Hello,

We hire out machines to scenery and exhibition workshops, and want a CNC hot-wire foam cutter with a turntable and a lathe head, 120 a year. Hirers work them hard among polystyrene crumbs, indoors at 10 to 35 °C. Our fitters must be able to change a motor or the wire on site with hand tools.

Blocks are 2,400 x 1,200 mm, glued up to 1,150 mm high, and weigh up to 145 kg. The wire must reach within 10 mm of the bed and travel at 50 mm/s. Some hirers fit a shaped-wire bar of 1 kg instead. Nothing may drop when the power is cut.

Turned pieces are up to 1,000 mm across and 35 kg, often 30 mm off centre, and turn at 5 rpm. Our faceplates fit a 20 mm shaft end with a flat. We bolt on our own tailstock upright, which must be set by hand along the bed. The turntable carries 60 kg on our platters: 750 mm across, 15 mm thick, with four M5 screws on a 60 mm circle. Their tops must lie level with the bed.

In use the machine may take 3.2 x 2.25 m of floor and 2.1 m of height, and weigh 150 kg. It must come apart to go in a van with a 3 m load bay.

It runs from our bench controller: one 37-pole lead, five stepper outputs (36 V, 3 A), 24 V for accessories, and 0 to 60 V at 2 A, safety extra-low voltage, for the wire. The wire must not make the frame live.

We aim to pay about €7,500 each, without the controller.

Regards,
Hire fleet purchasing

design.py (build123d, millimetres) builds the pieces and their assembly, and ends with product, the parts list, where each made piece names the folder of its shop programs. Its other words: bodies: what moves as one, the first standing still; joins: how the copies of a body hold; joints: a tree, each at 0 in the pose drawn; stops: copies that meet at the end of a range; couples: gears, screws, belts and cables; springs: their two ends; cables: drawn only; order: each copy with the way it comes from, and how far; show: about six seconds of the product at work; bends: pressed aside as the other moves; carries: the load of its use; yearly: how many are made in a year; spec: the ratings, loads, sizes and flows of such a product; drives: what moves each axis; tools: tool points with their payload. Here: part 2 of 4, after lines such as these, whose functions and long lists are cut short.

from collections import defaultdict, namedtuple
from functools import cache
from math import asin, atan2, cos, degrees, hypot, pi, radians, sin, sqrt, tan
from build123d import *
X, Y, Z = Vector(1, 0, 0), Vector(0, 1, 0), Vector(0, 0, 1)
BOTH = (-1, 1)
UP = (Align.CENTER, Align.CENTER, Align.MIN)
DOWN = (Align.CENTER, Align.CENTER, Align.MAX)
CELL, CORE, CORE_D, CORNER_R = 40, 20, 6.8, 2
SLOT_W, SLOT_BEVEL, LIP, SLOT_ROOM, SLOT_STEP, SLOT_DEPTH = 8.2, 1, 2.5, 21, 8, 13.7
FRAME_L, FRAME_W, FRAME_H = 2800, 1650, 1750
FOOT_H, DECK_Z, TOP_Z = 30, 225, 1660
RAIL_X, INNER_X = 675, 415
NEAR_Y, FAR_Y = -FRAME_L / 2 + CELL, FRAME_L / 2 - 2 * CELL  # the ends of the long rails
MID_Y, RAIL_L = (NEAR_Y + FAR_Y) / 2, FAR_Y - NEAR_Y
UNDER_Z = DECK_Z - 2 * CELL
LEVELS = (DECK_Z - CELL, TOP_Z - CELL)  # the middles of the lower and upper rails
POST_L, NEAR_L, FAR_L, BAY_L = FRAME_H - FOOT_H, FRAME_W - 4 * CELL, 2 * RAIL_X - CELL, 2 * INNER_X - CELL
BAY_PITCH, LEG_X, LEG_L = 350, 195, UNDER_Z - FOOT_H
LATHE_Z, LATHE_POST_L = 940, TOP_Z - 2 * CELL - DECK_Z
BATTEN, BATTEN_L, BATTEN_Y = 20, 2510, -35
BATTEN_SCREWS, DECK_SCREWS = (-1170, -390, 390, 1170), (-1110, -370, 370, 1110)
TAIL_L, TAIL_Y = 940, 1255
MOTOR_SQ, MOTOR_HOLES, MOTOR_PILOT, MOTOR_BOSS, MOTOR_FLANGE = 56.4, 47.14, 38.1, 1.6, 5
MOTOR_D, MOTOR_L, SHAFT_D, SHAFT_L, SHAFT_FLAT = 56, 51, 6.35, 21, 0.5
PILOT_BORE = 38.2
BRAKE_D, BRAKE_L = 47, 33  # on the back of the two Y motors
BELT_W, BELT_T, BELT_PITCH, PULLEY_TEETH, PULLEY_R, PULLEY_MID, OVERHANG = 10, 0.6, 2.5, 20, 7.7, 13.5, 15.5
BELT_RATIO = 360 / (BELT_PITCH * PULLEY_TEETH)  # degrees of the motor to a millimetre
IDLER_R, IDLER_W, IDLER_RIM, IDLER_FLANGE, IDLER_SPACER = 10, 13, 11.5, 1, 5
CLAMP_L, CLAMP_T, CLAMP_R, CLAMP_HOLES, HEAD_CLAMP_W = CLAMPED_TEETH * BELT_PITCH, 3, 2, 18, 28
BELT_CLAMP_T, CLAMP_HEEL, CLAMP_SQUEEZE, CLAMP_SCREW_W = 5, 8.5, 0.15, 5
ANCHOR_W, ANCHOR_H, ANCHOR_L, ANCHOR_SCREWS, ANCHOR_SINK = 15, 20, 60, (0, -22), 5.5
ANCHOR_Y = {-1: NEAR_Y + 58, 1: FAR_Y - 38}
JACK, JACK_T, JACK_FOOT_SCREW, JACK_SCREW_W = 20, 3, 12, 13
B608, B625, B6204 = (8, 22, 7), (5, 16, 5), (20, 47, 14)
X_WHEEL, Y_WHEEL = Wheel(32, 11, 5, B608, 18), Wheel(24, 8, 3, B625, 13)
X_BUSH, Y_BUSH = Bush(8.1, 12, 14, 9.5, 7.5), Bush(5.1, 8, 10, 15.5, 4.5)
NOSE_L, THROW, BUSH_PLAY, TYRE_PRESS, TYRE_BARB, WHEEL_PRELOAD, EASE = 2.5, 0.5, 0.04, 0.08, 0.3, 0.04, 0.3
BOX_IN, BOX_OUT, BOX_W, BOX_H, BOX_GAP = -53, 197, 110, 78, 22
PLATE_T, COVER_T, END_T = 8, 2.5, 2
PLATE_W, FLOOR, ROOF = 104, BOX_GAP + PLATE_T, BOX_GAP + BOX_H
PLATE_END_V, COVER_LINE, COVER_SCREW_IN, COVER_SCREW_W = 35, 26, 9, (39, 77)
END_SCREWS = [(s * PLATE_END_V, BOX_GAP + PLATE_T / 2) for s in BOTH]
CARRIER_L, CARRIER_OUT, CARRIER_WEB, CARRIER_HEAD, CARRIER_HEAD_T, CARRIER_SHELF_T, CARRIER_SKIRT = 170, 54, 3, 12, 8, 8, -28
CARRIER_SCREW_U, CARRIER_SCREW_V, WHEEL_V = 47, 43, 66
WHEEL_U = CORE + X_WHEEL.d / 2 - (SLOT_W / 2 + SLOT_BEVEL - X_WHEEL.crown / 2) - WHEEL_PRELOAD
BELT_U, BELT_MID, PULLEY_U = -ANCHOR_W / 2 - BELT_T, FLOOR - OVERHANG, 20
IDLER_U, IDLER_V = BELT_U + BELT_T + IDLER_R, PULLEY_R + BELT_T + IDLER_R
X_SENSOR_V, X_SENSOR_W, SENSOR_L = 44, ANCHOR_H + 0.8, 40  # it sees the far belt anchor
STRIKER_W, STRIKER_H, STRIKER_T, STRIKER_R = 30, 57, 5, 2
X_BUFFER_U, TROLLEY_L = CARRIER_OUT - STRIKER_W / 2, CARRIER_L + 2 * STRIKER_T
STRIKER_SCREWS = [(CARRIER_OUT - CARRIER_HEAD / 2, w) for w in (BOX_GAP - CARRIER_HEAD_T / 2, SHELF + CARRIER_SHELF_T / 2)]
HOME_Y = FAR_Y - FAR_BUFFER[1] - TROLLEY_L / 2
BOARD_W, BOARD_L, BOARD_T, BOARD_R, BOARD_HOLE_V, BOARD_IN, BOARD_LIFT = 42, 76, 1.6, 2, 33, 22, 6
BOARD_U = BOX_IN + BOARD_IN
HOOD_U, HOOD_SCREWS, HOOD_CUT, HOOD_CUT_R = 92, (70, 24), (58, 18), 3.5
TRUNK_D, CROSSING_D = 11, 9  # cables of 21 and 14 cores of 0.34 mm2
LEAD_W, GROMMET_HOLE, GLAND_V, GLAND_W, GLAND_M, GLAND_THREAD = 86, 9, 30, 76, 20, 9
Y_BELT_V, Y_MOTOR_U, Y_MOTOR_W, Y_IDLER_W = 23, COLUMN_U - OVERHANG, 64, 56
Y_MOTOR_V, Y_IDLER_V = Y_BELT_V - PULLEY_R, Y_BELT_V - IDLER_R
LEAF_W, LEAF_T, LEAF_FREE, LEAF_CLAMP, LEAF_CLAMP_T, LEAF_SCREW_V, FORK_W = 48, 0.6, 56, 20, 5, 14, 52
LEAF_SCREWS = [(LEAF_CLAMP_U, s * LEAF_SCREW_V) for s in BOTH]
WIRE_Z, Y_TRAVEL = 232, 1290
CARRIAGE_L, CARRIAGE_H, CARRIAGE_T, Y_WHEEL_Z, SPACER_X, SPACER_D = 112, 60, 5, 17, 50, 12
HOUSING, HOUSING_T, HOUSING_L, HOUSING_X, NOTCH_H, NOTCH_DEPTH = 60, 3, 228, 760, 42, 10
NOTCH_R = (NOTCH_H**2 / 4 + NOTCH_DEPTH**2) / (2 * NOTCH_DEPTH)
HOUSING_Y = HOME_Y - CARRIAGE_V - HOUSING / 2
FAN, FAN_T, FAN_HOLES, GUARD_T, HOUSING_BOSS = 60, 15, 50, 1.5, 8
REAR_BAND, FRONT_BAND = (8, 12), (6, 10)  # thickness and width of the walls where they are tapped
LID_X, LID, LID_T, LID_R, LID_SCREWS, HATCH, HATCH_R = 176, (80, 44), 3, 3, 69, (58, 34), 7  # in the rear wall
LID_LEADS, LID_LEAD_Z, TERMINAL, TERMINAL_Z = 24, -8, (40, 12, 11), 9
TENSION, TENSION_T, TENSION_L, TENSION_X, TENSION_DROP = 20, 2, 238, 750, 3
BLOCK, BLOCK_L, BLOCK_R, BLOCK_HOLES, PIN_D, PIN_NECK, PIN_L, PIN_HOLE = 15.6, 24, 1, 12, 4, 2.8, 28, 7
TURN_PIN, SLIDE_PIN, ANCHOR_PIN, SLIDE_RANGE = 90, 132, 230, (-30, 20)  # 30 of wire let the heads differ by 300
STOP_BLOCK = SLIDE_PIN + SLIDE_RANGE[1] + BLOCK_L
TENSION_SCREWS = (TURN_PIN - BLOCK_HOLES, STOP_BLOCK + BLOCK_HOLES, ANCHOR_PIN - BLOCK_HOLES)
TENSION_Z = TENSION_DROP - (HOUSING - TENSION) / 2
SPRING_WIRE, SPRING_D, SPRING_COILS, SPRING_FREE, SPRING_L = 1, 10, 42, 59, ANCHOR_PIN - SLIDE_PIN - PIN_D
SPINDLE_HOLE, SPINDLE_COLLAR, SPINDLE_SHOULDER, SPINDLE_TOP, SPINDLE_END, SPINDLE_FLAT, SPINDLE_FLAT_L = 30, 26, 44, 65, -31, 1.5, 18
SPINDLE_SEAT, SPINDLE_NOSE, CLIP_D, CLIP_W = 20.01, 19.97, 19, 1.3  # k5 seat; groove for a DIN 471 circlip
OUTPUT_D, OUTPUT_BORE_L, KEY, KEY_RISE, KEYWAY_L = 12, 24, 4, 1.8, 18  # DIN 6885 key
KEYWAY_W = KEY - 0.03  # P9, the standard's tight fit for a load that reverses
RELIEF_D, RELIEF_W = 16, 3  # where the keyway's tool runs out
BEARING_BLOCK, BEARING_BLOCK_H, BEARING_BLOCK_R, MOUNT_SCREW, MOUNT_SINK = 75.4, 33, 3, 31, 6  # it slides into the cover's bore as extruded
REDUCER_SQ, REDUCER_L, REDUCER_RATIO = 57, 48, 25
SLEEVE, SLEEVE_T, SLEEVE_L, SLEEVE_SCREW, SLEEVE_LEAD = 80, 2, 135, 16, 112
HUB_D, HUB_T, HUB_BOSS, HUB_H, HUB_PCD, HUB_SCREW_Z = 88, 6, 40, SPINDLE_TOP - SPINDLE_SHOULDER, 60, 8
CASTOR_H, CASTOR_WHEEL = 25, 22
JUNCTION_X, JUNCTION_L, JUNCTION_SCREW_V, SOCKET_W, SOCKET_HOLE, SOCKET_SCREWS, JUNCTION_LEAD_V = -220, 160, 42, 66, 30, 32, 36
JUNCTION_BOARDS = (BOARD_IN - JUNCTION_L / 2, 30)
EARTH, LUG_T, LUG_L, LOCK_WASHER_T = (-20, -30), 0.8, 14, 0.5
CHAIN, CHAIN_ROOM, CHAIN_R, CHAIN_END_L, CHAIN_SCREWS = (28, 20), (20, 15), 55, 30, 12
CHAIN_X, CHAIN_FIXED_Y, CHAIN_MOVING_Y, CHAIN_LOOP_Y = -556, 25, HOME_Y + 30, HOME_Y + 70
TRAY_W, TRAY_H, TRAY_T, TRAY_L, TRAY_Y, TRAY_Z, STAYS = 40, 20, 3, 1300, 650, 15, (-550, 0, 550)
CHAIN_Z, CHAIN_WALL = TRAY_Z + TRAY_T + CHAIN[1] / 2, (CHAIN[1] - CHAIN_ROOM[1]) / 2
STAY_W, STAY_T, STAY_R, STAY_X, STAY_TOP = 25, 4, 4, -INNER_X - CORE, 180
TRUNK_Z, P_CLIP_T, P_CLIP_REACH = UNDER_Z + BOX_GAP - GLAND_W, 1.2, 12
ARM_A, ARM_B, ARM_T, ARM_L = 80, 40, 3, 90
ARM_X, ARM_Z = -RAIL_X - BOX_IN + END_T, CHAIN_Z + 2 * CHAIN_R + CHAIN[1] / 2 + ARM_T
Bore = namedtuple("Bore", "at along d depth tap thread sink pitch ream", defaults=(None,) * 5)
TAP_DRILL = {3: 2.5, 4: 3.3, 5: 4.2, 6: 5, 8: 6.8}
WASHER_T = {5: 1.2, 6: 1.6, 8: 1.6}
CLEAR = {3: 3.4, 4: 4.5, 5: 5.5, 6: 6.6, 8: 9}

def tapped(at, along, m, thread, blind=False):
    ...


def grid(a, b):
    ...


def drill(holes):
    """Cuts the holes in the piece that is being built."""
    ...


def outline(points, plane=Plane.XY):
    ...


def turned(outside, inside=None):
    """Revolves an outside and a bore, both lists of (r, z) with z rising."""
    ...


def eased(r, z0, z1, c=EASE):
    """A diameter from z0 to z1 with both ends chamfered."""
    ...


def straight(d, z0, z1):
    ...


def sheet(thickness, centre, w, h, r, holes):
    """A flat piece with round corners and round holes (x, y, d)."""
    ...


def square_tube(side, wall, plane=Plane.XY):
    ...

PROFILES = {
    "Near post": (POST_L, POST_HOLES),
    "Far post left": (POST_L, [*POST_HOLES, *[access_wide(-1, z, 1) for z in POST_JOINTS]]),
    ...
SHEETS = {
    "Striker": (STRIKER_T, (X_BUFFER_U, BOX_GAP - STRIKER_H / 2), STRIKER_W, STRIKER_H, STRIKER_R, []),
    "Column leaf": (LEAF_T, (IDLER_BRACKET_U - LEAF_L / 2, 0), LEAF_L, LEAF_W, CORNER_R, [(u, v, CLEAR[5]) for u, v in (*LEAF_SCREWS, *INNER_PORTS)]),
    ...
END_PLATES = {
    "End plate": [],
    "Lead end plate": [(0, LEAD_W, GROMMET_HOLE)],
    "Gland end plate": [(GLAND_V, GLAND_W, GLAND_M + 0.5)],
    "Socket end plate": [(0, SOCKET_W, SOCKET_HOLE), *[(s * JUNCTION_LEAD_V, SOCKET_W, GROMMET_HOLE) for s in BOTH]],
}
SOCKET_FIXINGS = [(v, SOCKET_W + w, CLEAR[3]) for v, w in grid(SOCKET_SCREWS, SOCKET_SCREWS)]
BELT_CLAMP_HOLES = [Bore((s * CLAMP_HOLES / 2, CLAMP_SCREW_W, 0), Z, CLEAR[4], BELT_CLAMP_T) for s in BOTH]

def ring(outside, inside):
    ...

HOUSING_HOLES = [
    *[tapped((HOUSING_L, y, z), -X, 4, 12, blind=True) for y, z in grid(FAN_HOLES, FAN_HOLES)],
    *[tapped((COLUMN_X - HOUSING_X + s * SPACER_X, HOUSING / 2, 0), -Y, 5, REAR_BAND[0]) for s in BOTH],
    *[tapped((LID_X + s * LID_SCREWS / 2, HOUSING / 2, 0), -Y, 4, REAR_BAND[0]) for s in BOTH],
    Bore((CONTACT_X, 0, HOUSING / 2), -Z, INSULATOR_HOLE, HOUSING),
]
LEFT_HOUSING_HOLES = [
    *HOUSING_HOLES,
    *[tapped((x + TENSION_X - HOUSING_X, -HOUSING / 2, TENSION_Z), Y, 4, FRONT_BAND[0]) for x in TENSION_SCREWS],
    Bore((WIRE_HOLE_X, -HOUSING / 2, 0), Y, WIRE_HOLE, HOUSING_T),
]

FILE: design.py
@cache
def housing_section():
    """A square duct with an open port in each corner for the screws of a 60 mm fan, and two bands for threads."""
    with BuildSketch() as room:
        Rectangle(HOUSING - 2 * HOUSING_T, HOUSING - 2 * HOUSING_T)
        with Locations(*grid(FAN_HOLES, FAN_HOLES)):
            Circle(HOUSING_BOSS / 2, mode=Mode.SUBTRACT)
        for (thick, wide), spot in ((REAR_BAND, (HOUSING / 2, 0)), (FRONT_BAND, (-HOUSING / 2, TENSION_Z))):
            with Locations(spot):
                RectangleRounded(2 * thick, wide, 1, mode=Mode.SUBTRACT)
    with BuildSketch() as section:
        RectangleRounded(HOUSING, HOUSING, 1)
        add(room.sketch, mode=Mode.SUBTRACT)
        with Locations(*grid(FAN_HOLES, FAN_HOLES)):
            Circle(TAP_DRILL[4] / 2, mode=Mode.SUBTRACT)
        for turn in (-45, 45):
            Rectangle(FAN_HOLES * sqrt(2), TAP_DRILL[4] / 2, rotation=turn, mode=Mode.SUBTRACT)
    return section.sketch


def housing(holes):
    with BuildPart() as piece:
        extrude(Plane.YZ * housing_section(), HOUSING_L, dir=X)
        with BuildSketch(Plane.XZ):  # a notch in front and back, to string the wire
            with Locations((NOTCH_DEPTH - NOTCH_R, 0)):
                Circle(NOTCH_R)
        extrude(amount=HOUSING, both=True, mode=Mode.SUBTRACT)
        with BuildSketch(Plane.XZ):  # the hatch to the terminals
            with Locations((LID_X, 0)):
                RectangleRounded(*HATCH, HATCH_R)
        extrude(amount=-HOUSING / 2, mode=Mode.SUBTRACT)
        drill(holes)
    return piece.part


def make_right_housing():
    return housing(HOUSING_HOLES)


def make_left_housing():
    return housing(LEFT_HOUSING_HOLES)


LID_TAP = tapped((0, TERMINAL_Z, 0), Z, 3, LID_T)


def make_housing_lid():
    """It carries the terminal strip and both grommets, and is wired in the hand."""
    with BuildPart() as piece:
        add(sheet(*SHEETS["Housing lid"]))
        drill([LID_TAP])
    return piece.part


TENSION_HOLES = [Bore((x, TENSION / 2, -TENSION_DROP), -Y, CLEAR[4], TENSION) for x in TENSION_SCREWS]
TENSION_PIN_HOLES = [Bore((x, 0, -TENSION / 2), Z, PIN_HOLE, TENSION_T) for x in (TURN_PIN, ANCHOR_PIN)]
TENSION_SLOT_X, TENSION_SLOT_L = SLIDE_PIN + sum(SLIDE_RANGE) / 2, SLIDE_RANGE[1] - SLIDE_RANGE[0] + PIN_D + 6  # the pin stays 3 off both ends


def make_tension_tube():
    with BuildPart() as piece:
        extrude(square_tube(TENSION, TENSION_T, Plane.YZ), TENSION_L, dir=X)
        with BuildSketch(Plane.XY.offset(-TENSION / 2)):
            with Locations((TENSION_SLOT_X, 0)):
                SlotOverall(TENSION_SLOT_L, PIN_HOLE)
        extrude(amount=TENSION_T, mode=Mode.SUBTRACT)
        drill([*TENSION_HOLES, *TENSION_PIN_HOLES])
    return piece.part


BLOCK_BORES = [Bore((0, 0, BLOCK / 2), -Z, PIN_D - 0.2, BLOCK, ream=PIN_D - 0.07), Bore((BLOCK_HOLES, BLOCK / 2, -TENSION_DROP), -Y, CLEAR[4], BLOCK)]


def make_tension_block():
    """It insulates a pin from the tube. Three are screwed fast, and the fourth slides between two of them."""
    with BuildPart() as piece:
        with BuildSketch():
            with Locations((BLOCK_HOLES / 2, 0)):
                RectangleRounded(BLOCK_L, BLOCK, BLOCK_R)
        extrude(amount=BLOCK / 2, both=True)
        drill(BLOCK_BORES)
    return piece.part


def make_tension_spring():
    return ring(straight(SPRING_D, 0, SPRING_L), straight(SPRING_D - 2 * SPRING_WIRE, 0, SPRING_L))


# ---------------------------------------------------------------- rotary drive
CLIP_Z = -2 * B6204[2] - CLIP_W


def spindle_lines():
    seat, nose, collar = SPINDLE_SEAT / 2, SPINDLE_NOSE / 2, SPINDLE_COLLAR / 2
    groove = [(seat, CLIP_Z), (CLIP_D / 2, CLIP_Z), (CLIP_D / 2, CLIP_Z + CLIP_W), (seat, CLIP_Z + CLIP_W)]
    return [(seat - 0.5, SPINDLE_END), (seat, SPINDLE_END + 0.5), *groove, (seat, 0), (collar, 0), (collar, SPINDLE_SHOULDER),
            (nose, SPINDLE_SHOULDER), (nose, SPINDLE_TOP - 1), (nose - 1, SPINDLE_TOP)]


def make_spindle():
    with BuildPart() as piece:
        turned(spindle_lines())
        with Locations((0, 0, SPINDLE_END)):
            Cylinder(OUTPUT_D / 2, OUTPUT_BORE_L, align=UP, mode=Mode.SUBTRACT)
            Box(OUTPUT_D / 2 + KEY_RISE, KEYWAY_W, KEYWAY_L, align=(Align.MIN, Align.CENTER, Align.MIN), mode=Mode.SUBTRACT)
        with Locations((0, 0, SPINDLE_END + KEYWAY_L)):
            Cylinder(RELIEF_D / 2, RELIEF_W, align=UP, mode=Mode.SUBTRACT)
        with Locations((SPINDLE_NOSE / 2, 0, SPINDLE_TOP)):
            Box(2 * SPINDLE_FLAT, SPINDLE_NOSE, SPINDLE_FLAT_L, align=DOWN, mode=Mode.SUBTRACT)
    return piece.part


MOUNT_POINTS = grid(2 * MOUNT_SCREW, CELL)
BEARING_BLOCK_BACK = [
    *[Bore((x, y, -BEARING_BLOCK_H), Z, CLEAR[5], BEARING_BLOCK_H) for x, y in MOUNT_POINTS],
    *[Bore((x, y, -BEARING_BLOCK_H), Z, 9, MOUNT_SINK) for x, y in MOUNT_POINTS],
    *[tapped((x, y, -BEARING_BLOCK_H), Z, 4, 10, blind=True) for x, y in grid(MOTOR_HOLES, MOTOR_HOLES)],
]
BEARING_BLOCK_SIDES = [tapped((0, s * BEARING_BLOCK / 2, -SLEEVE_SCREW), -s * Y, 4, 8, blind=True) for s in BOTH]


def make_bearing_block():
    """The two bearings lie between its shoulder and the profile; the reducer's pilot sits in its back."""
    seat = B6204[1] / 2
    with BuildPart() as piece:
        with BuildSketch():
            RectangleRounded(BEARING_BLOCK, BEARING_BLOCK, BEARING_BLOCK_R)
            Circle(PILOT_BORE / 2, mode=Mode.SUBTRACT)
        extrude(amount=-BEARING_BLOCK_H)
        Cylinder(seat, 2 * B6204[2], align=DOWN, mode=Mode.SUBTRACT)
        Cone(seat, seat + 0.5, 0.5, align=DOWN, mode=Mode.SUBTRACT)
        drill([*BEARING_BLOCK_BACK, *BEARING_BLOCK_SIDES])
    return piece.part


SLEEVE_HOLES = [*[Bore((0, s * SLEEVE / 2, -SLEEVE_SCREW), -s * Y, CLEAR[4], SLEEVE_T) for s in BOTH], Bore((0, SLEEVE / 2, -SLEEVE_LEAD), -Y,
    GROMMET_HOLE, SLEEVE_T)]


def make_drive_cover():
    with BuildPart() as piece:
        extrude(square_tube(SLEEVE, SLEEVE_T), SLEEVE_L, dir=-Z)
        drill(SLEEVE_HOLES)
    return piece.part


HUB_HOLES = [
    *[tapped((HUB_PCD / 2 * cos(radians(a)), HUB_PCD / 2 * sin(radians(a)), HUB_H), -Z, 5, HUB_T) for a in (45, 135, 225, 315)],
    tapped((HUB_BOSS / 2, 0, HUB_SCREW_Z), -X, 8, HUB_BOSS / 2 - 8),
]


def hub_lines():
    boss, bore = HUB_BOSS / 2, B6204[0] / 2
    return [(boss - 0.5, 0), (boss, 0.5), (boss, HUB_H - HUB_T), *eased(HUB_D / 2, HUB_H - HUB_T, HUB_H, 0.5)], [(bore + 0.5, 0), (bore, 0.5), (bore, HUB_H)]


def make_turntable_hub():
    with BuildPart() as piece:
        turned(*hub_lines())
        drill(HUB_HOLES)
    return piece.part


# ---------------------------------------------------------------- bought parts
def key_socket(af, top, depth):
    with BuildSketch(Plane.XY.offset(top)) as hexagon:
        RegularPolygon(af / 2, 6, major_radius=False)
    extrude(hexagon.sketch, -depth, mode=Mode.SUBTRACT)


def make_button_screw(m, length):
    d, k, af = {3: (5.7, 1.65, 2), 4: (7.6, 2.2, 2.5), 5: (9.5, 2.75, 3), 8: (14, 4.4, 5)}[m]
    with BuildPart() as piece:
        turned([*straight(m, -length, 0), (d / 2, 0), (d / 2, 0.2 * k), (0.4 * d, 0.6 * k), (0.25 * d, k)])
        key_socket(af, k, 0.6 * k)
    return piece.part


def make_cap_screw(m, length):
    d, af = {4: (7, 3), 5: (8.5, 4), 8: (13, 6)}[m]
    with BuildPart() as piece:
        turned([*straight(m, -length, 0), *straight(d, 0, m)])
        key_socket(af, m, 0.55 * m)
    return piece.part


def make_sunk_screw(m, head, length):
    with BuildPart() as piece:
        turned([*straight(m, -length, (m - head) / 2), (head / 2, 0)])
        key_socket(0.6 * m, 0, 0.4 * m)
    return piece.part


def make_tapping_screw():
    with BuildPart() as piece:
        turned([(0.3, -9.5), *straight(2.9, -7.2, 0), *straight(5.5, 0, 1.4), (1.8, 2.4)])
        with Locations((0, 0, 2.4)):
            for turn in (0, 90):
                Box(3, 0.7, 1.4, rotation=(0, 0, turn), align=DOWN, mode=Mode.SUBTRACT)
    return piece.part


def make_rod(d, z0, z1):
    with BuildPart() as piece:
        turned(straight(d, z0, z1))
    return piece.part


def make_sleeve(bore, d, height):
    return ring(straight(d, 0, height), straight(bore, 0, height))


def make_nut(m, af, height, flange=0):
    with BuildPart() as piece:
        with BuildSketch():
            RegularPolygon(af / 2, 6, major_radius=False)
        extrude(amount=height)
        if flange:
            Cylinder(flange / 2, height / 5, align=UP)
        Cylinder(m / 2, height, align=UP, mode=Mode.SUBTRACT)
    return piece.part


# The bearings are shielded (ZZ). Each is drawn as two rings; the outer one includes the shields, which lie below its faces
RACE, SHIELD, RACE_PLAY, SHIELD_SUNK = {B608: 12.5, B625: 8.5, B6204: 28.6}, {B608: 19, B625: 13.6, B6204: 40.6}, 0.04, 0.3


def make_inner_ring(bearing):
    return make_sleeve(bearing[0], RACE[bearing], bearing[2])


def make_outer_ring(bearing):
    low, high, shield = SHIELD_SUNK, bearing[2] - SHIELD_SUNK, SHIELD[bearing]
    inside = [*straight(shield, 0, low), *straight(RACE[bearing] + RACE_PLAY, low, high), *straight(shield, high, bearing[2])]
    return ring(straight(bearing[1], 0, bearing[2]), inside)


def make_slot_nut(m):
    """Its origin is on the profile's face; it bears behind the lips."""
    with BuildPart() as piece:
        with Locations((0, 0, -LIP)):
            Box(20, 14, SLOT_STEP - LIP, align=DOWN)
            Box(20, SLOT_W - 0.4, LIP - SLOT_BEVEL, align=UP)
        Cylinder(m / 2, SLOT_STEP, align=DOWN, mode=Mode.SUBTRACT)
    return piece.part


def make_foot():
    with BuildPart() as piece:
        turned([(18, 0), (19, 1), (19, 14), (16, 20), (7, 22), *straight(8, 22, 52)])
    return piece.part


def make_knob():
    with BuildPart() as piece:
        turned([*straight(8, -50, 0), (9, 0), (8, 10), (16, 14), (16, 22), (13, 25)])
        with Locations((0, 0, 10)):
            with PolarLocations(18, 6):
                Cylinder(5, 15, align=UP, mode=Mode.SUBTRACT)
    return piece.part


def make_buffer(d, height, m, stud):
    with BuildPart() as piece:
        turned([*straight(m, -stud, 0), *straight(d, 0, height)])
    return piece.part


def make_grommet(hole, wall, bore):
    """Its origin is on the wall's outer face."""
    r = hole / 2
    return ring([(r, -wall - 1.5), (r + 0.8, -wall), (r, -wall), (r, 0), (r + 2, 0), (r + 2, 1), (r + 1, 2)], straight(bore, -wall - 1.5, 2))


def make_gland():
    with BuildPart() as piece:
        turned([*straight(GLAND_M, -GLAND_THREAD, 0), *straight(19, 0, 7), *straight(26, 7, 22), (9.5, 28)])
        with BuildSketch():
            RegularPolygon(12, 6, major_radius=False)
        extrude(amount=4.5)
        Cylinder(TRUNK_D / 2, 60, mode=Mode.SUBTRACT)
    return piece.part


def make_p_clip():
    r = TRUNK_D / 2 + P_CLIP_T
    with BuildPart() as piece:
        with BuildSketch(Plane.XZ):
            with Locations((-P_CLIP_REACH, 0)):
                Rectangle(P_CLIP_REACH + 6, 2 * P_CLIP_T, align=(Align.MIN, Align.MIN))
            with Locations((-P_CLIP_REACH, r)):
                Circle(r)
                Circle(TRUNK_D / 2, mode=Mode.SUBTRACT)
        extrude(amount=5, both=True)
        drill([Bore((0, 0, 0), Z, CLEAR[4], 2 * P_CLIP_T)])
    return piece.part


def make_chain_end():
    with BuildPart() as piece:
        Box(CHAIN[0], CHAIN_END_L, CHAIN[1], align=UP)
        with Locations((0, 0, CHAIN_WALL)):
            Box(CHAIN_ROOM[0], CHAIN_END_L, CHAIN[1], align=UP, mode=Mode.SUBTRACT)
        drill([Bore((s * CHAIN_SCREWS / 2, 0, 0), Z, CLEAR[3], CHAIN_WALL) for s in BOTH])
    return piece.part


def make_energy_chain():
    """The chain on its fixed end bracket. Its links are left off"""
    low, loop = CHAIN[1] / 2, CHAIN_LOOP_Y - CHAIN_FIXED_Y
    with BuildPart() as piece:
        with BuildLine(Plane.YZ) as path:
            Line((CHAIN_END_L / 2, low), (loop, low))
            CenterArc((loop, low + CHAIN_R), CHAIN_R, -90, 180)
            Line((loop, low + 2 * CHAIN_R), (CHAIN_MOVING_Y - CHAIN_FIXED_Y + CHAIN_END_L / 2, low + 2 * CHAIN_R))
        with BuildSketch(Plane((0, CHAIN_END_L / 2, low), X, Y)):
            Rectangle(*CHAIN)
            Rectangle(*CHAIN_ROOM, mode=Mode.SUBTRACT)
        sweep(path=path.line)
        add(make_chain_end())
    return piece.part


def make_circlip():
    with BuildPart() as piece:
        turned(straight(25, 0, 1.2), straight(CLIP_D, 0, 1.2))
        with Locations((11, 0)):
            Box(6, 2.5, 4, mode=Mode.SUBTRACT)
    return piece.part


def motor_face(side, z0, z1, hole):
    """A square flange with the four holes of a NEMA 23 face."""
    with BuildSketch(Plane.XY.offset(z0)) as face:
        RectangleRounded(side, side, 4.5)
        with Locations(*grid(MOTOR_HOLES, MOTOR_HOLES)):
            Circle(hole / 2, mode=Mode.SUBTRACT)
    extrude(face.sketch, z1 - z0)


def make_stepper_case():
    """Its rear cap is open over the shaft's end, so that a 6 mm ram presses the shaft into a pinion without loading the bearings"""
    r = MOTOR_D / 2
    with BuildPart() as piece:
        turned([(r - 1, -MOTOR_L), (r, 1 - MOTOR_L), (r, -41), (r - 0.5, -41), (r - 0.5, -13), (r, -13), (r, 0), *straight(MOTOR_PILOT, 0, MOTOR_BOSS)])
        motor_face(MOTOR_SQ, -MOTOR_FLANGE, 0, 5)
        revolve(outline([(0, -MOTOR_L), *straight(SHAFT_D + 0.06, -MOTOR_L, -42.05), *straight(30.6, -42.05, -9.95), *straight(SHAFT_D + 0.06, -9.95, 2),
                         (0, 2)], Plane.XZ), Axis.Z, mode=Mode.SUBTRACT)
    return piece.part


def make_braked_stepper_case():
    """Springs close the brake on its back; 24 V open it."""
    with BuildPart() as piece:
        add(make_stepper_case())
        turned(eased(BRAKE_D / 2, -MOTOR_L - BRAKE_L, 1 - MOTOR_L, 1))
    return piece.part


def make_stepper_rotor():
    with BuildPart() as piece:
        turned([*straight(SHAFT_D, -48, -42), *straight(30, -42, -10), *straight(SHAFT_D, -10, SHAFT_L)])
        with Locations((SHAFT_D / 2, 0, SHAFT_L)):
            Box(2 * SHAFT_FLAT, SHAFT_D, 17, align=DOWN, mode=Mode.SUBTRACT)
    return piece.part


def make_pulley():
    with BuildPart() as piece:
        turned([*straight(16, 0, 7), *straight(20, 7, 8), *straight(2 * PULLEY_R, 8, 19), *straight(20, 19, 20)], straight(SHAFT_D, 0, 20))
        with Locations((0, 0, 8)):
            with PolarLocations(PULLEY_R, PULLEY_TEETH, 180 / PULLEY_TEETH):
                Box(1.6, 1.3, 11, align=UP, mode=Mode.SUBTRACT)
        drill([Bore((8, 0, 3.5), -X, 3, 6)])
    return piece.part


def make_reducer_case():
    with BuildPart() as piece:
        motor_face(REDUCER_SQ, -REDUCER_L, 0, CLEAR[4])
        Cylinder(MOTOR_PILOT / 2, MOTOR_BOSS, align=UP)
        room = [*straight(MOTOR_PILOT, -REDUCER_L, 2 - REDUCER_L), *straight(12.1, 2 - REDUCER_L, -26.05), *straight(40.6, -26.05, -11.95),
                *straight(OUTPUT_D + 0.06, -11.95, 2)]
        revolve(outline([(0, -REDUCER_L), *room, (0, 2)], Plane.XZ), Axis.Z, mode=Mode.SUBTRACT)
    return piece.part


def make_reducer_output():
    """The planet carrier with its keyed shaft."""
    with BuildPart() as piece:
        turned([*straight(40, -26, -12), *straight(OUTPUT_D - 0.02, -12, 20)], [(4.05, -26), (4.05, -16), (0, -16), (0, 20)])
        with Locations((0, 0, 3)):
            Box(OUTPUT_D / 2 + 1.5, KEY - 0.02, 15, align=(Align.MIN, Align.CENTER, Align.MIN))
    return piece.part


def make_reducer_sun():
    """The sun pinion, which comes loose with the gearbox; its bore has the motor shaft's flat."""
    with BuildPart() as piece:
        turned([*straight(12, 6, 21.9), *straight(8, 21.9, 31.9)])
        with BuildSketch():
            Circle(SHAFT_D / 2 - 0.01)
            with Locations((SHAFT_D / 2, 0)):
                Rectangle(2 * SHAFT_FLAT, SHAFT_D, mode=Mode.SUBTRACT)
        extrude(amount=SHAFT_L + 0.3, mode=Mode.SUBTRACT)
    return piece.part


def make_tube_plug():
    inner = SLEEVE - 2 * SLEEVE_T
    with BuildPart() as piece:
        with BuildSketch():
            RectangleRounded(SLEEVE, SLEEVE, 1)
        extrude(amount=3)
        Box(inner + 0.06, inner + 0.06, 12, align=DOWN)
        Box(inner - 4, inner - 4, 12, align=DOWN, mode=Mode.SUBTRACT)
    return piece.part


def make_rail_belt():
    """An open belt, on edge along the rail, looped round the trolley's pulley. Its teeth are left off"""
    first, last = (ANCHOR_Y[end] - HOME_Y + end * CLAMP_L / 2 for end in BOTH)
    with BuildPart() as piece:
        with BuildSketch():
            with BuildLine():
                for t in (0, BELT_T):
                    bend, wrap = IDLER_R + BELT_T - t, PULLEY_R + t
                    Line((BELT_U + t, first), (BELT_U + t, -IDLER_V))
                    CenterArc((IDLER_U, -IDLER_V), bend, 90, 90)
                    Line((IDLER_U, -wrap), (PULLEY_U, -wrap))
                    CenterArc((PULLEY_U, 0), wrap, -90, 180)
                    Line((PULLEY_U, wrap), (IDLER_U, wrap))
                    CenterArc((IDLER_U, IDLER_V), bend, 180, 90)
                    Line((BELT_U + t, IDLER_V), (BELT_U + t, last))
                for v in (first, last):
                    Line((BELT_U, v), (BELT_U + BELT_T, v))
            make_face()
        extrude(amount=BELT_W / 2, both=True)
    return piece.part


def make_column_belt():
    """An open belt, threaded through the column, over the top idler and under the bottom pulley; its outer strand is plumb.
    Its ends butt under the head's clamp. The joint and the teeth are left off"""
    top, bottom = Vector(Y_IDLER_V, TOP_Z + Y_IDLER_W), Vector(Y_MOTOR_V, UNDER_Z - Y_MOTOR_W)
    lean = 2 * degrees(atan2(top.X - bottom.X, top.Y - bottom.Y))
    with BuildPart() as piece:
        with BuildSketch(Plane.YZ):
            for t, mode in ((BELT_T, Mode.ADD), (0, Mode.SUBTRACT)):
                with BuildLine():
                    over, under = CenterArc(top, IDLER_R + t, 0, 180 - lean), CenterArc(bottom, PULLEY_R + t, 180 - lean, 180 + lean)
                    Line(over @ 1, under @ 0)
                    Line(under @ 1, over @ 0)
                make_face(mode=mode)
        extrude(amount=BELT_W / 2, both=True)
    return piece.part


def make_fan_frame():
    with BuildPart() as piece:
        with BuildSketch():
            RectangleRounded(FAN, FAN, 3)
            Circle(28, mode=Mode.SUBTRACT)
            with Locations(*grid(FAN_HOLES, FAN_HOLES)):
                Circle(CLEAR[4] / 2, mode=Mode.SUBTRACT)
        extrude(amount=FAN_T)
        with PolarLocations(19, 4):
            Box(20, 3, 2, align=UP)
        turned([*straight(24, 0, 2), *straight(6, 2, 6), *straight(14, 6, 10)])
    return piece.part


def make_fan_rotor():
    with BuildPart() as piece:
        turned(straight(24, 2.5, 13))
        with Locations((0, 0, 8)):
            with PolarLocations(19, 7):
                Box(15, 12, 1, rotation=(40, 0, 0))
        revolve(outline([(0, 2), *straight(6.1, 2, 5.95), *straight(14.1, 5.95, 10.05), (0, 10.05)], Plane.XZ), Axis.Z, mode=Mode.SUBTRACT)
    return piece.part


def make_fan_guard():
    with BuildPart() as piece:
        with BuildSketch():
            for r in (27.5, 21.5, 15.5, 9.5):
                Circle(r)
                Circle(r - GUARD_T, mode=Mode.SUBTRACT)
            with PolarLocations(21, 4, 45):
                Rectangle(25, GUARD_T)
            with Locations(*grid(FAN_HOLES, FAN_HOLES)):
                Circle(4)
                Circle(CLEAR[4] / 2, mode=Mode.SUBTRACT)
        extrude(amount=GUARD_T)
    return piece.part


def make_terminal_strip():
    with BuildPart() as piece:
        Box(*TERMINAL, align=UP)
        Cylinder(CLEAR[3] / 2, TERMINAL[2], align=UP, mode=Mode.SUBTRACT)
        with Locations(*[(s * x, 0, TERMINAL[2]) for s in BOTH for x in (6, 11, 16)]):
            Cylinder(1.8, 4, align=DOWN, mode=Mode.SUBTRACT)
    return piece.part


def make_lug(bore, d):
    root = bore / 2 + 0.5
    with BuildPart() as piece:
        turned(straight(d, 0, LUG_T), straight(bore, 0, LUG_T))
        with Locations((root, 0, 0)):
            Box(LUG_L - root, 4, LUG_T, align=(Align.MIN, Align.CENTER, Align.MIN))
        with Locations((LUG_L - 3, 0, 1.9)):
            Cylinder(1.8, 6, rotation=(0, 90, 0))
    return piece.part


def make_neck_pin():
    """Its neck keeps the spring's hook or the wire."""
    with BuildPart() as piece:
        turned([*straight(PIN_D, 0, PIN_D - 0.7), *straight(PIN_NECK, PIN_D - 0.7, PIN_D + 0.7), *straight(PIN_D, PIN_D + 0.7, PIN_L)])
    return piece.part


def make_castor_fork():
    axle = CASTOR_H - CASTOR_WHEEL / 2
    with BuildPart() as piece:
        turned([*straight(8, -50, 0), *straight(34, 0, 2.5)])
        extrude(outline([(-12, 2), (12, 2), (5, axle + 5), (-5, axle + 5)], Plane.YZ), 9, both=True)
        with Locations((0, 0, 2.5)):
            Box(14.2, 30, CASTOR_H, align=UP, mode=Mode.SUBTRACT)
        with Locations((0, 0, axle)):
            Cylinder(2.5, 20, rotation=(0, 90, 0))
    return piece.part


def make_castor_wheel():
    return ring(eased(CASTOR_WHEEL / 2, -7, 7, 1.5), straight(5.1, -7, 7))


HOOD_OUTLET, HOOD_OUTLET_WAY = Vector(-41, 0, 46), Vector(-cos(radians(40)), 0, sin(radians(40)))


def make_hood_connector():
    """A panel socket with its hooded plug latched on."""
    with BuildPart() as piece:
        with BuildSketch():
            RectangleRounded(HOOD_SCREWS[0] + 10, HOOD_SCREWS[1] + 9, 3)
            with Locations(*grid(*HOOD_SCREWS)):
                Circle(CLEAR[3] / 2, mode=Mode.SUBTRACT)
        extrude(amount=4)
        with BuildSketch():
            RectangleRounded(62, 24, 3)
        extrude(amount=22)
        with BuildSketch():
            RectangleRounded(HOOD_CUT[0] - 1, HOOD_CUT[1] - 1, HOOD_CUT_R)
        extrude(amount=-5)
        extrude(outline([(-32, 22), (32, 22), (32, 38), (-24, 48), (-32, 44)], Plane.XZ), 13, both=True)
        fillet([e for e in piece.edges().filter_by(Axis.Z) if e.center().Z > 22], 3)
        latch = [(22, 8), (28, 28), (22, 30), (17, 14)]
        extrude(outline([*latch, *[(-x, z) for x, z in latch[::-1]]], Plane.XZ), 15, both=True)
        with Locations(Plane(HOOD_OUTLET, z_dir=HOOD_OUTLET_WAY)):
            Cylinder(6.5, 22, align=DOWN)
    return piece.part


def make_controller_socket():
    with BuildPart() as piece:
        with BuildSketch():
            RectangleRounded(SOCKET_SCREWS + 8, SOCKET_SCREWS + 8, 3)
            with Locations(*grid(SOCKET_SCREWS, SOCKET_SCREWS)):
                Circle(CLEAR[3] / 2, mode=Mode.SUBTRACT)
        extrude(amount=3)
        turned([*straight(SOCKET_HOLE - 0.5, -12, 0), *straight(32, 0, 18)])
        with Locations((0, 0, 18)):
            Cylinder(13.5, 12, align=DOWN, mode=Mode.SUBTRACT)
            with Locations((0, 13, 0)):
                Box(3, 3, 12, align=DOWN)
    return piece.part

# ---------------------------------------------------------------- where each copy lies, what it moves with, and how it goes in
places, bodies = defaultdict(list), {"frame": []}
joints, couples, drives, joins, stops, springs, cables, bends = [], [], [], [], [], [], [], []
where = {}


def at(origin, z=Z, x=None):
    return Plane(origin, x_dir=x, z_dir=z).location


def point(frame, *p):
    return [round(c, 3) for c in (frame * Pos(*p)).position]


def way(frame, direction=Z):
    return [round(c, 4) + 0.0 for c in (frame * Pos(direction)).position - frame.position]


def put(piece, place, body="frame"):
    places[piece].append(place)
    name = f"{piece}-{len(places[piece])}"
    bodies.setdefault(body, []).append(name)
    where[name] = place
    return name


def first(*names):
    return {"put": list(names)}


def step(names, direction, travel):
    return {"put": [names] if isinstance(names, str) else list(names), "from": list(direction), "travel": travel}


def fit(piece, spots, body, travel, direction=Z):
    """Copies that go in together, along their own axis."""
    return step([put(piece, spot, body) for spot in spots], way(spots[0], direction), travel)


def group(name, steps, direction=None, travel=0):
    """The steps of a group that is built aside, and the step that brings it in."""
    return [{"group": name, "steps": steps}, step("@" + name, direction, travel) if direction else first("@" + name)]


def hinge(name, on, place):
    joints.append({"name": name, "type": "hinge", "on": on, "moves": name, "at": point(place, 0, 0, 0), "axis": way(place)})


def slide(name, on, moves, origin, axis, limits, **more):
    joints.append({"name": name, "type": "slide", "on": on, "moves": moves, "at": list(origin), "axis": list(axis), "range": list(limits), **more})


def screwed_profile(piece, place, ends=(0, 1), extra=()):
    """A profile with an M8 button screw in each core; their heads will slide into the slots of the next profile."""
    name, length = put(piece, place), PROFILES[piece][0]
    heads = [((-LIP, -Z), (length + LIP, Z))[end] for end in ends]
    return name, [first(name), *extra, *[fit("Frame screw", [place * at((s * CORE, 0, z), out) for s in BOTH], "frame", 30) for z, out in heads]]


def slot_nuts(spots, along, travel, piece="Slot nut M5", body="frame"):
    """spots: (point on the profile's face, the way out of that face)"""
    return step([put(piece, at(p, out, along), body) for p, out in spots], along, travel)


def foot(x, y):
    stem, nut = put("Foot", Pos(x, y, 0)), put("Foot nut", Pos(x, y, FOOT_H - 4))
    return group(stem, [first(stem), step(nut, Z, 30)], list(-Z), 30)


def roller(name, piece, size, bearing, place, on):
    """A tyre pressed onto its bearing, turning on a hinge; it comes in from its own underside. Without a piece the bearing runs bare."""
    tyre = put(piece, place, name) if piece else None
    seat = place * Pos(0, 0, -bearing[2] / 2)
    outer, inner = put(f"Outer ring {size}", seat, name), put(f"Inner ring {size}", seat, on)
    hinge(name, on, place)
    if not piece:
        return outer, [step([outer, inner], way(place, -Z), 20)]
    joins.extend([tyre, outer, how] for how in ("press", "snap"))
    return tyre, group(name, [first(tyre), step([outer, inner], way(place, -Z), 15)], way(place, -Z), 20)


def guide_wheel(name, kind, place, on, track, axis, adjustable):
    """A V wheel on a bush, clamped to its plate by a screw and a flange nut."""
    wheel, bush, size, plate, screw = {"Trolley": (X_WHEEL, X_BUSH, 608, CARRIER_SHELF_T, "M8x35"), "Head": (Y_WHEEL, Y_BUSH, 625, CARRIAGE_T, "M5x35")}[kind]
    half = wheel.bearing[2] / 2
    steps = [fit(f"{kind} {'eccentric' if adjustable else 'bush'}", [place * Pos(0, 0, half)], on, 15, -Z)]
    place = place * Pos(THROW * adjustable, 0, 0)
    tyre, more = roller(name, f"{kind} wheel", size, wheel.bearing, place, on)
    couples.append({"follows": name, "drive": axis, "between": [tyre, track], "friction": True})
    return [*steps, *more, fit(f"Cap screw {screw}", [place * at((0, 0, -half), -Z)], on, 40),
            fit(f"Flange nut {screw[:2]}", [place * Pos(0, 0, half + bush.reach + plate)], on, 30)]


def idler(name, place, on="gantry", piece="Idler", spacer="Idler spacer", screw="Cap screw M5x16"):
    half = B625[2] / 2
    under = fit(spacer, [place * Pos(0, 0, half)], on, 15, -Z)
    tyre, more = roller(name, piece, 625, B625, place, on)
    return tyre, [under, *more, fit(screw, [place * at((0, 0, -half), -Z)], on, 30)]


def belt_motor(name, kind, place):
    """A stepper with its pulley, set on the shaft's flat, and its four screws."""
    case, rotor = put(f"{kind} case", place, "gantry"), put(f"{kind} rotor", place, name)
    hub = place * Pos(0, 0, OVERHANG - PULLEY_MID)
    pulley = put("Pulley", hub, name)
    lock = fit("Pulley set screw", [hub * at((SHAFT_D / 2 - SHAFT_FLAT + 5, 0, 3.5), X)], name, 10)
    hinge(name, "gantry", place)
    screws = fit("Cap screw M4x10", [place * at((x, y, -MOTOR_FLANGE), -Z) for x, y in grid(MOTOR_HOLES, MOTOR_HOLES)], "gantry", 60)
    return [case, rotor], pulley, [*group(name, [first(case, rotor), step(pulley, way(place), 25), lock], way(place, -Z), 35), screws]


def board(box, u, body):
    spots = [box * Pos(u, s * BOARD_HOLE_V, FLOOR) for s in BOTH]
    return [
        fit("Board spacer", spots, body, 15),
        fit("Distribution board", [box * Pos(u, 0, FLOOR + BOARD_LIFT)], body, 20),
        fit("Button screw M3x14", [spot * Pos(0, 0, BOARD_LIFT + BOARD_T) for spot in spots], body, 20),
    ]


def grommet(piece, place, wall, body):
    steps = fit(piece, [place], body, 10)
    joins.append([steps["put"][0], wall, "snap"])
    return steps


def chain_screws(bracket, wall, body):
    """They hold an end of the energy chain on a wall."""
    spots = [bracket * Pos(s * CHAIN_SCREWS / 2, 0, 0) for s in BOTH]
    return [fit("Button screw M3x10", [spot * Pos(0, 0, CHAIN_WALL) for spot in spots], body, 30),
            fit("Lock nut M3", [spot * at((0, 0, -wall), -Z) for spot in spots], body, 10)]


def chain_arm():
    arm = put("Chain arm", at((ARM_X, HOME_Y, ARM_Z), -Z, X), "gantry")
    end = at((CHAIN_X, CHAIN_MOVING_Y, ARM_Z - ARM_T), -Z, X)
    return group(arm, [first(arm), fit("Chain end", [end], "gantry", 30), *chain_screws(end, ARM_T, "gantry")], list(X), 30)


def closed_end(piece, box, u, body, tows=False):
    """An end plate with its fittings, its two screws into the plate, and the cover's four into its tabs."""
    s = 1 if u > 0 else -1
    place = box * at((u, 0, 0), s * X, s * Y)
    name, face = put(piece, place, body), place * Pos(0, 0, END_T)
    steps = [first(name)]
    for v, w, d in END_PLATES[piece]:
        spot = face * Pos(v, w, 0)
        if d == GROMMET_HOLE:
            steps.append(grommet("Lead grommet", spot, name, body))
        elif d == SOCKET_HOLE:
            steps += [fit("Controller socket", [spot], body, 20),
                      fit("Button screw M3x10", [face * Pos(a, b, 3) for a, b, _ in SOCKET_FIXINGS], body, 25),
                      fit("Lock nut M3", [place * at((a, b, 0), -Z) for a, b, _ in SOCKET_FIXINGS], body, 20)]
        else:
            steps += [fit("Cable gland", [spot], body, 15), fit("Gland nut", [spot * at((0, 0, -END_T), -Z)], body, 25)]
    steps = group(name, steps, way(place), 25) if steps[1:] else [step(name, way(place), 25)]
    if tows:
        steps += [*chain_arm(), fit("Button screw M4x12", [face * Pos(v, w, ARM_T) for v, w in END_SCREWS], body, 15)]
    else:
        steps.append(fit("Button screw M4x10", [face * Pos(v, w, 0) for v, w in END_SCREWS], body, 15))
    return steps + [fit("Cover screw", [place * at((t * BOX_W / 2, w, -COVER_SCREW_IN), t * X) for w in COVER_SCREW_W], body, 15) for t in BOTH]


def home_sensor(place, nut_z, body):
    """An M8 proximity switch, screwed in to its gap and locked; its face is at the origin."""
    return [fit("Home sensor", [place], body, 45), fit("Sensor nut", [place * Pos(0, 0, nut_z)], body, 45)]


def rotary_drive(name, place):
    """Spindle, bearings, geared stepper and cover behind a profile that runs along the place's x."""
    out, back = way(place), way(place, -Z)
    spindle, block = put("Spindle", place, name), put("Bearing block", place)
    shaft = [first(spindle)]
    for k in (1, 2):
        seat = place * Pos(0, 0, -k * B6204[2])
        inner, outer = put("Inner ring 6204", seat, name), put("Outer ring 6204", seat)
        joins.append([inner, spindle, "press"])
        shaft.append(step([inner, outer], back, 40))
    clip = put("Circlip", place * Pos(0, 0, CLIP_Z + 0.1), name)
    face = place * Pos(0, 0, -BEARING_BLOCK_H)
    rear = face * Pos(0, 0, -REDUCER_L)
    gear, sun = [put("Reducer case", face), put("Reducer output", face, name)], put("Reducer sun", rear, f"{name} motor")
    motor = [put("Stepper case", rear), put("Stepper rotor", rear, f"{name} motor")]
    hinge(name, "frame", place)
    hinge(f"{name} motor", "frame", rear)
    couples.append({"follows": f"{name} motor", "drive": name, "ratio": REDUCER_RATIO, "between": [sun, gear[1]], "unit": True})
    drives.append({"joint": name, "by": motor, "rated": 13.5, "peak": 20, "speed": 30})
    tube, plug = put("Drive cover", place), put("Tube plug", place * at((0, 0, -SLEEVE_L), -Z, X))
    joins.extend([[clip, spindle, "snap"], [sun, motor[1], "press"], [plug, tube, "press"]])
    lead = grommet("Lead grommet", place * at((0, SLEEVE / 2, -SLEEVE_LEAD), Y), tube, "frame")
    return [
        slot_nuts([(point(place, x, y, 0), back) for x, y in MOUNT_POINTS], way(place, X), LATHE_POST_L),
        *group(f"{name} bearings", [first(block), *group(f"{name} spindle", [*shaft, step(clip, back, 10)], out, 40)], back, 70),
        fit("Cap screw M5x35", [place * at((x, y, MOUNT_SINK - BEARING_BLOCK_H), -Z) for x, y in MOUNT_POINTS], "frame", 45),
        # The spindle's nose stands on the press's anvil, and the ram goes through the gearbox's open input onto its carrier.
        step(gear, back, 30),
        # The sun stands on the press's anvil, and the ram bears on the shaft's rear end, not on the motor's case. The sun then slides in between the planets.
        *group(f"{name} stepper", [first(sun), step(motor, back, 30)], back, 40),
        fit("Cap screw M4x60", [rear * at((x, y, -MOTOR_FLANGE), -Z) for x, y in grid(MOTOR_HOLES, MOTOR_HOLES)], "frame", 110),
        *group(f"{name} cover", [first(tube), lead, step(plug, back, 20)], back, SLEEVE_L + 10),
        *[fit("Button screw M4x8", [place * at((0, s * SLEEVE / 2, -SLEEVE_SCREW), s * Y)], "frame", 15) for s in BOTH],
    ]


def castor(x, y):
    """It carries the platter's rim; its axle points at the hub."""
    name = f"castor {len(places['Castor fork']) + 1}"
    place = at((x, MID_Y + y, UNDER_Z + CELL), Z, X if x else Y)
    axle = place * at((0, 0, CASTOR_H - CASTOR_WHEEL / 2), X)
    parts = [put("Castor fork", place), put("Castor wheel", axle, name)]
    hinge(name, "frame", axle)
    return [step(parts, Z, 60), fit("Flange nut M8", [place * at((0, 0, -CELL), -Z)], "frame", 20)]


def trolley_frame(side, level):
    """side: left -1, right 1; level: bottom -1, top 1. side * level is the sign of v that points to the far end."""
    return at((side * RAIL_X, HOME_Y, TOP_Z if level > 0 else UNDER_Z), level * Z, side * X)


def corner(side, level):
    return f"{'top' if level > 0 else 'bottom'} {'right' if side > 0 else 'left'}"


JUNCTION = at((JUNCTION_X, FAR_Y + CORE, UNDER_Z + BOX_GAP), -Z, Y)
TURNTABLE = at((0, MID_Y, UNDER_Z), Z, X)
LATHE = at((0, FAR_Y + CELL, LATHE_Z), -Y, Z)
rails, strikers, buffers = {}, {}, {}


def batten_nuts(x, side):
    return slot_nuts([((x + side * CORE, BATTEN_Y + y, DECK_Z - CORE), side * X) for y in BATTEN_SCREWS], -Y, RAIL_L)


def long_rail(side, level):
    """A rail with the two anchors of its belt; the jack stands at the near end."""
    z, up = LEVELS[level > 0], level * Z
    face = Vector(side * RAIL_X, 0, z + level * CELL)
    anchors = [at(face + Y * ANCHOR_Y[end], up, end * level * X) for end in BOTH]
    jack = at(face + Y * NEAR_Y, up, Y)
    spots = [point(jack, JACK_FOOT_SCREW, 0, 0), *[point(anchor, 0, y, 0) for anchor in anchors for y in ANCHOR_SCREWS]]
    nuts = [slot_nuts([(spot, up) for spot in spots], -Y, RAIL_L + 20)]
    if level < 0:
        nuts.append(batten_nuts(side * RAIL_X, -side))
    rails[side, level], steps = screwed_profile("Long rail", at((side * RAIL_X, NEAR_Y, z), Y, Z), extra=nuts)
    return steps + [
        fit("Belt anchor", anchors, "frame", 20),
        fit("Cap screw M5x25", [anchor * Pos(0, y, ANCHOR_H - ANCHOR_SINK) for anchor in anchors for y in ANCHOR_SCREWS], "frame", 35),
        fit("Belt jack", [jack], "frame", 20),
        fit("Button screw M5x12", [jack * Pos(JACK_FOOT_SCREW, 0, JACK_T)], "frame", 25),
        fit("Cap screw M5x40", [jack * at((0, 0, JACK_SCREW_W), -X)], "frame", 45),
    ]


def rail_buffers(level, end):
    """Two buffers on the inner face of an end rail."""
    piece, y, nut = ("Rail buffer", FAR_Y, "Slot nut M5") if end > 0 else ("Near buffer", NEAR_Y, "Slot nut M8")
    steps = []
    for side in BOTH:
        spot = (side * (RAIL_X - X_BUFFER_U), y, LEVELS[level > 0] + level * CORE)
        steps += [slot_nuts([(spot, -end * Y)], side * X, 150, nut), fit(piece, [at(spot, -end * Y)], "frame", 20)]
        buffers[side, level, end] = steps[-1]["put"][0]
    return steps


def build_tray():
    """The energy chain in its tray, on three stays; two of them carry clips for the cable."""
    stays = [at((STAY_X, TRAY_Y + y, STAY_TOP), -X, -Z) for y in STAYS]
    clips = [at((STAY_X, TRAY_Y + y, TRUNK_Z + P_CLIP_REACH), X, Z) for y in STAYS[:2]]
    end = Pos(CHAIN_X, CHAIN_FIXED_Y, TRAY_Z + TRAY_T)
    steps = [
        first(put("Chain tray", at((CHAIN_X, TRAY_Y, TRAY_Z), Z, Y))),
        fit("Tray stay", stays, "frame", 20, X),
        fit("Sunk screw M3x6", [Pos(CHAIN_X, TRAY_Y + y, TRAY_Z + TRAY_T) for y in STAYS], "frame", 30),
        fit("P-clip", clips, "frame", 15),
        fit("Button screw M4x6", [clip * Pos(0, 0, 2 * P_CLIP_T) for clip in clips], "frame", 15),
        fit("Energy chain", [end], "frame", 40),
        *chain_screws(end, TRAY_T, "frame"),
    ]
    return [*group("chain tray", steps, list(-X), 30), fit("Button screw M5x12", [stay * Pos(STAY_TOP - UNDER_Z - CORE, 0, STAY_T) for stay in stays], "frame", 20)]


def build_junction():
    steps = [slot_nuts([(point(JUNCTION, 0, s * JUNCTION_SCREW_V, BOX_GAP), -Z) for s in BOTH], -X, FAR_L), fit("Junction plate", [JUNCTION], "frame", 20),
             fit("Button screw M5x16", [JUNCTION * Pos(0, s * JUNCTION_SCREW_V, FLOOR) for s in BOTH], "frame", 20)]
    for u in JUNCTION_BOARDS:
        steps += board(JUNCTION, u, "frame")
    for piece, w in (("Earth washer", 0), ("Earth lug", LOCK_WASHER_T), ("Button screw M4x8", LOCK_WASHER_T + LUG_T)):
        steps.append(fit(piece, [JUNCTION * Pos(*EARTH, FLOOR + w)], "frame", 15))
    steps.append(fit("Junction cover", [JUNCTION], "frame", JUNCTION_L + 10, X))
    return steps + closed_end("Gland end plate", JUNCTION, -JUNCTION_L / 2, "frame") + closed_end("Socket end plate", JUNCTION, JUNCTION_L / 2, "frame")


def build_bed():
    """Inner rails, bay bars and the turntable."""
    inner = {}
    for side in BOTH:
        nuts = [batten_nuts(side * INNER_X, side), slot_nuts([((side * INNER_X, TAIL_Y, DECK_Z), Z)], Y, 100, "Slot nut M8", "tailstock")]
        if side < 0:
            nuts.append(slot_nuts([((STAY_X, TRAY_Y + y, UNDER_Z + CORE), -X) for y in STAYS], Y, RAIL_L))
        inner[side] = screwed_profile("Inner rail", at((side * INNER_X, NEAR_Y if side > 0 else FAR_Y, LEVELS[0]), side * Y, Z), extra=nuts)[1]
    steps = group("left inner rail", inner[-1])
    bars = {k: at((-BAY_L / 2, MID_Y + k * BAY_PITCH, UNDER_Z + CORE), X, Y) for k in (1, 0, -1)}
    for k in (1, -1):
        steps += group(f"bay bar {k}", screwed_profile("Bay bar", bars[k], extra=castor(0, k * BAY_PITCH))[1], list(-Y), RAIL_L)
    steps += group("right inner rail", inner[1], list(-Y), RAIL_L)
    parts = rotary_drive("turntable", TURNTABLE)
    for side in BOTH:
        leg = screwed_profile("Leg", at((side * LEG_X, MID_Y, FOOT_H), Z, Y), (1,), foot(side * LEG_X, MID_Y + CORE))[1]
        parts += [*group(f"leg {side}", leg, list(side * X), BAY_L / 2), *castor(side * BAY_PITCH, 0)]
    hub = TURNTABLE * Pos(0, 0, SPINDLE_SHOULDER)
    parts += [fit("Turntable hub", [hub], "turntable", 30),
              fit("Hub set screw", [hub * at((SPINDLE_NOSE / 2 - SPINDLE_FLAT + 10, 0, HUB_SCREW_Z), X)], "turntable", 40)]
    # The turntable's bar is bolted through the rails, so that it lifts out whole to reach the motor
    steps += group("turntable bar", screwed_profile("Turntable bar", bars[0], (), parts)[1], list(Z), DECK_Z + 10)
    for side in BOTH:
        spots = [at((side * (INNER_X + CORE), MID_Y + s * CORE, UNDER_Z + CORE), side * X) for s in BOTH]
        steps += [fit("Washer M8", spots, "frame", 10), fit("Cap screw M8x60", [spot * Pos(0, 0, WASHER_T[8]) for spot in spots], "frame", 70)]
    return steps


def build_frame():
    """End rails, sides, posts and top rails slide over each other's screw heads; the key then goes in through the access holes."""
    near = [screwed_profile(f"Near {name} rail", at((-NEAR_L / 2, NEAR_Y - CORE, z), X, Z))[1] for name, z in zip(("lower", "upper"), LEVELS)]
    far = [screwed_profile(f"Far {name} rail", at((FAR_L / 2, FAR_Y + CORE, z), -X, Z), extra=extra)[1]
           for name, z, extra in zip(("lower", "upper"), LEVELS, (build_junction(), []))]
    lathe = screwed_profile("Lathe post", at((0, FAR_Y + CORE, DECK_Z), Z, X), extra=rotary_drive("lathe", LATHE))[1]
    far_frame = [*far[0], *group("lathe post", lathe, list(X), FAR_L), *group("far upper rail", far[1], list(X), FAR_L)]
    steps = [*group("near lower rail", near[0], list(X), NEAR_L), *group("far frame", far_frame, list(X), FAR_L)]
    steps += [*rail_buffers(-1, -1), *rail_buffers(-1, 1), *rail_buffers(1, 1)]
    top = [*near[1], *rail_buffers(1, -1)]
    for side in BOTH:
        # Each lower rail gets its trolley, its column and both drives on the bench, where no screw faces the floor.
        bench = [*long_rail(side, -1), *build_trolley(side, -1), *build_column(side), *close_box(side, -1)]
        steps += group(f"side {side}", bench, list(side * X), 150)
        top += group(f"upper rail {side}", long_rail(side, 1), list(side * X), 150)
    for side in BOTH:
        x = side * (FRAME_W / 2 - CELL)
        for name, (fx, fy) in (
            (put("Near post", at((x, NEAR_Y - CORE, FOOT_H), Z, side * X)), (x + side * CORE, NEAR_Y - CORE)),
            (put("Far post right" if side > 0 else "Far post left", at((side * RAIL_X, FAR_Y + CELL, FOOT_H), Z, Y)), (side * RAIL_X, FAR_Y + CELL + CORE)),
        ):
            steps += group(name, [first(name), *foot(fx, fy)], list(Z), FRAME_H)
    return steps + group("top frame", top, list(Z), 200)


def build_carrier(side, level, out):
    """The outer carrier has the eccentrics, the inner one the strikers."""
    place, name = trolley_frame(side, level) * Rot(0, 0, 0 if out > 0 else 180), corner(side, level)
    parts = [first(put("Wheel carrier", place, "gantry"))]
    for s in BOTH:
        wheel = f"{name} wheel {out + 2 + (s > 0)}"
        parts += guide_wheel(wheel, "Trolley", place * at((WHEEL_U, s * WHEEL_V, -CORE), Z, s * Y), "gantry", rails[side, level], "X", out > 0)
        if out < 0:
            strikers[side, level, -s * side * level] = put("Striker", place * at((0, s * (TROLLEY_L - STRIKER_T) / 2 + STRIKER_T / 2, 0), -Y, X), "gantry")
            parts += [step(strikers[side, level, -s * side * level], way(place, s * Y), 15),
                      fit("Button screw M4x12", [place * at((u, s * TROLLEY_L / 2, w), s * Y) for u, w in STRIKER_SCREWS], "gantry", 15)]
    return group(f"{name} carrier {out}", parts, way(place, X), 60)


def build_trolley(side, level):
    """The belt is laced round pulley and idlers with the plate in the hand. Both slide on from the inner side, before the inner carrier."""
    box, back, name = trolley_frame(side, level), side * level, corner(side, level)
    steps = build_carrier(side, level, 1)
    belt = put("Rail belt", box * Pos(0, 0, BELT_MID) * Rot(0 if back > 0 else 180, 0, 0))
    plate = first(put("Fork plate" if level > 0 else "Trolley plate", box, "gantry"))
    motor, pulley, parts = belt_motor(f"{name} X motor", "Stepper", box * at((PULLEY_U, 0, FLOOR), -Z, X))
    couples.append({"follows": f"{name} X motor", "drive": "X", "ratio": -back * BELT_RATIO, "between": [pulley, belt], "belt": belt})
    drives.append({"joint": "X", "by": motor, "rated": 75, "peak": 110, "speed": 50})
    bends.append([belt, pulley])
    for s in BOTH:
        tyre, more = idler(f"{name} idler {1 + (s > 0)}", box * Pos(IDLER_U, s * IDLER_V, BELT_MID))
        bends.extend([belt, copy] for copy in (tyre, *(f"{piece}-{len(places[piece])}" for piece in ("Outer ring 625", "Inner ring 625", "Cap screw M5x16"))))
        couples.append({"follows": f"{name} idler {1 + (s > 0)}", "drive": "X", "between": [tyre, belt], "friction": True})
        parts += more
    if level < 0:
        parts += home_sensor(box * Pos(0, back * X_SENSOR_V, X_SENSOR_W), FLOOR - X_SENSOR_W, "gantry")
    parts += [*board(box, BOARD_U, "gantry"), {"put": [belt], "in_place": "threaded"}]
    clamps = [box * at((-ANCHOR_W / 2, back * (y - HOME_Y), 0), -X, -Y) for y in ANCHOR_Y.values()]
    steps += [
        *group(f"{name} plate", [plate, *parts], way(box, -X), 150),
        fit("Belt clamp", clamps, "frame", 15),
        fit("Button screw M4x12", [clamp * Pos(h.at) * Pos(0, 0, BELT_CLAMP_T) for clamp in clamps for h in BELT_CLAMP_HOLES], "frame", 15),
        *build_carrier(side, level, -1),
        fit("Button screw M5x16", [box * Pos(u, v, FLOOR) for u, v in grid(2 * CARRIER_SCREW_U, 2 * CARRIER_SCREW_V)], "gantry", 20),
    ]
    if level > 0:
        seat = box * Pos(0, 0, FLOOR + LEAF_T)
        steps += [fit("Leaf clamp", [seat], "gantry", 15), fit("Button screw M5x14", [seat * Pos(u, v, LEAF_CLAMP_T) for u, v in LEAF_SCREWS], "gantry", 20)]
    return steps


def housing_frame(side):
    return at((side * HOUSING_X, HOUSING_Y, WIRE_Z), side * Z, side * X)


TENSIONER = at((-TENSION_X, HOUSING_Y - (HOUSING + TENSION) / 2, WIRE_Z + (HOUSING - TENSION) / 2), Z, -X)
SPRING_Z = -(HOUSING - TENSION) / 2


def build_tensioner(head):
    """The wire turns round the first pin, and ends on the sliding one, which the spring pulls toward the last.
    Block meets block at both ends of the travel, so that no live pin touches the tube."""
    steps, blocks = [first(put("Tension tube", TENSIONER, head))], {}
    for x, body, turn, out in ((SLIDE_PIN, "tensioner", 0, -X), (TURN_PIN, head, 180, -X), (STOP_BLOCK, head, 0, X), (ANCHOR_PIN, head, 180, X)):
        blocks[x] = put("Tension block", TENSIONER * Pos(x, 0, 0) * Rot(0, 0, turn), body)
        steps.append(step(blocks[x], way(TENSIONER, out), 160))
        if x != STOP_BLOCK:
            pin = put("Tension pin", TENSIONER * Pos(x, 0, SPRING_Z - PIN_D), body)
            joins.append([pin, blocks[x], "press"])
            steps.append(step(pin, -Z, 30))
    spring = put("Tension spring", TENSIONER * at((SLIDE_PIN + PIN_D / 2, 0, SPRING_Z), X), head)
    springs.append({"copy": spring, "from": ["tensioner", point(where[spring], 0, 0, 0)], "to": [head, point(where[spring], 0, 0, SPRING_L)]})
    slide("tension", head, "tensioner", point(TENSIONER, SLIDE_PIN, 0, 0), way(TENSIONER, X), SLIDE_RANGE, holds_by="load")
    stops.extend({"joint": "tension", "at": end, "between": [blocks[SLIDE_PIN], blocks[x]]} for end, x in zip(SLIDE_RANGE, (TURN_PIN, STOP_BLOCK)))
    screws = fit("Button screw M4x25", [TENSIONER * at((x, TENSION / 2, -TENSION_DROP), Y) for x in TENSION_SCREWS], head, 30)
    return [*group("tensioner", steps, list(-Y), 20), screws, step(spring, -Z, 20)]
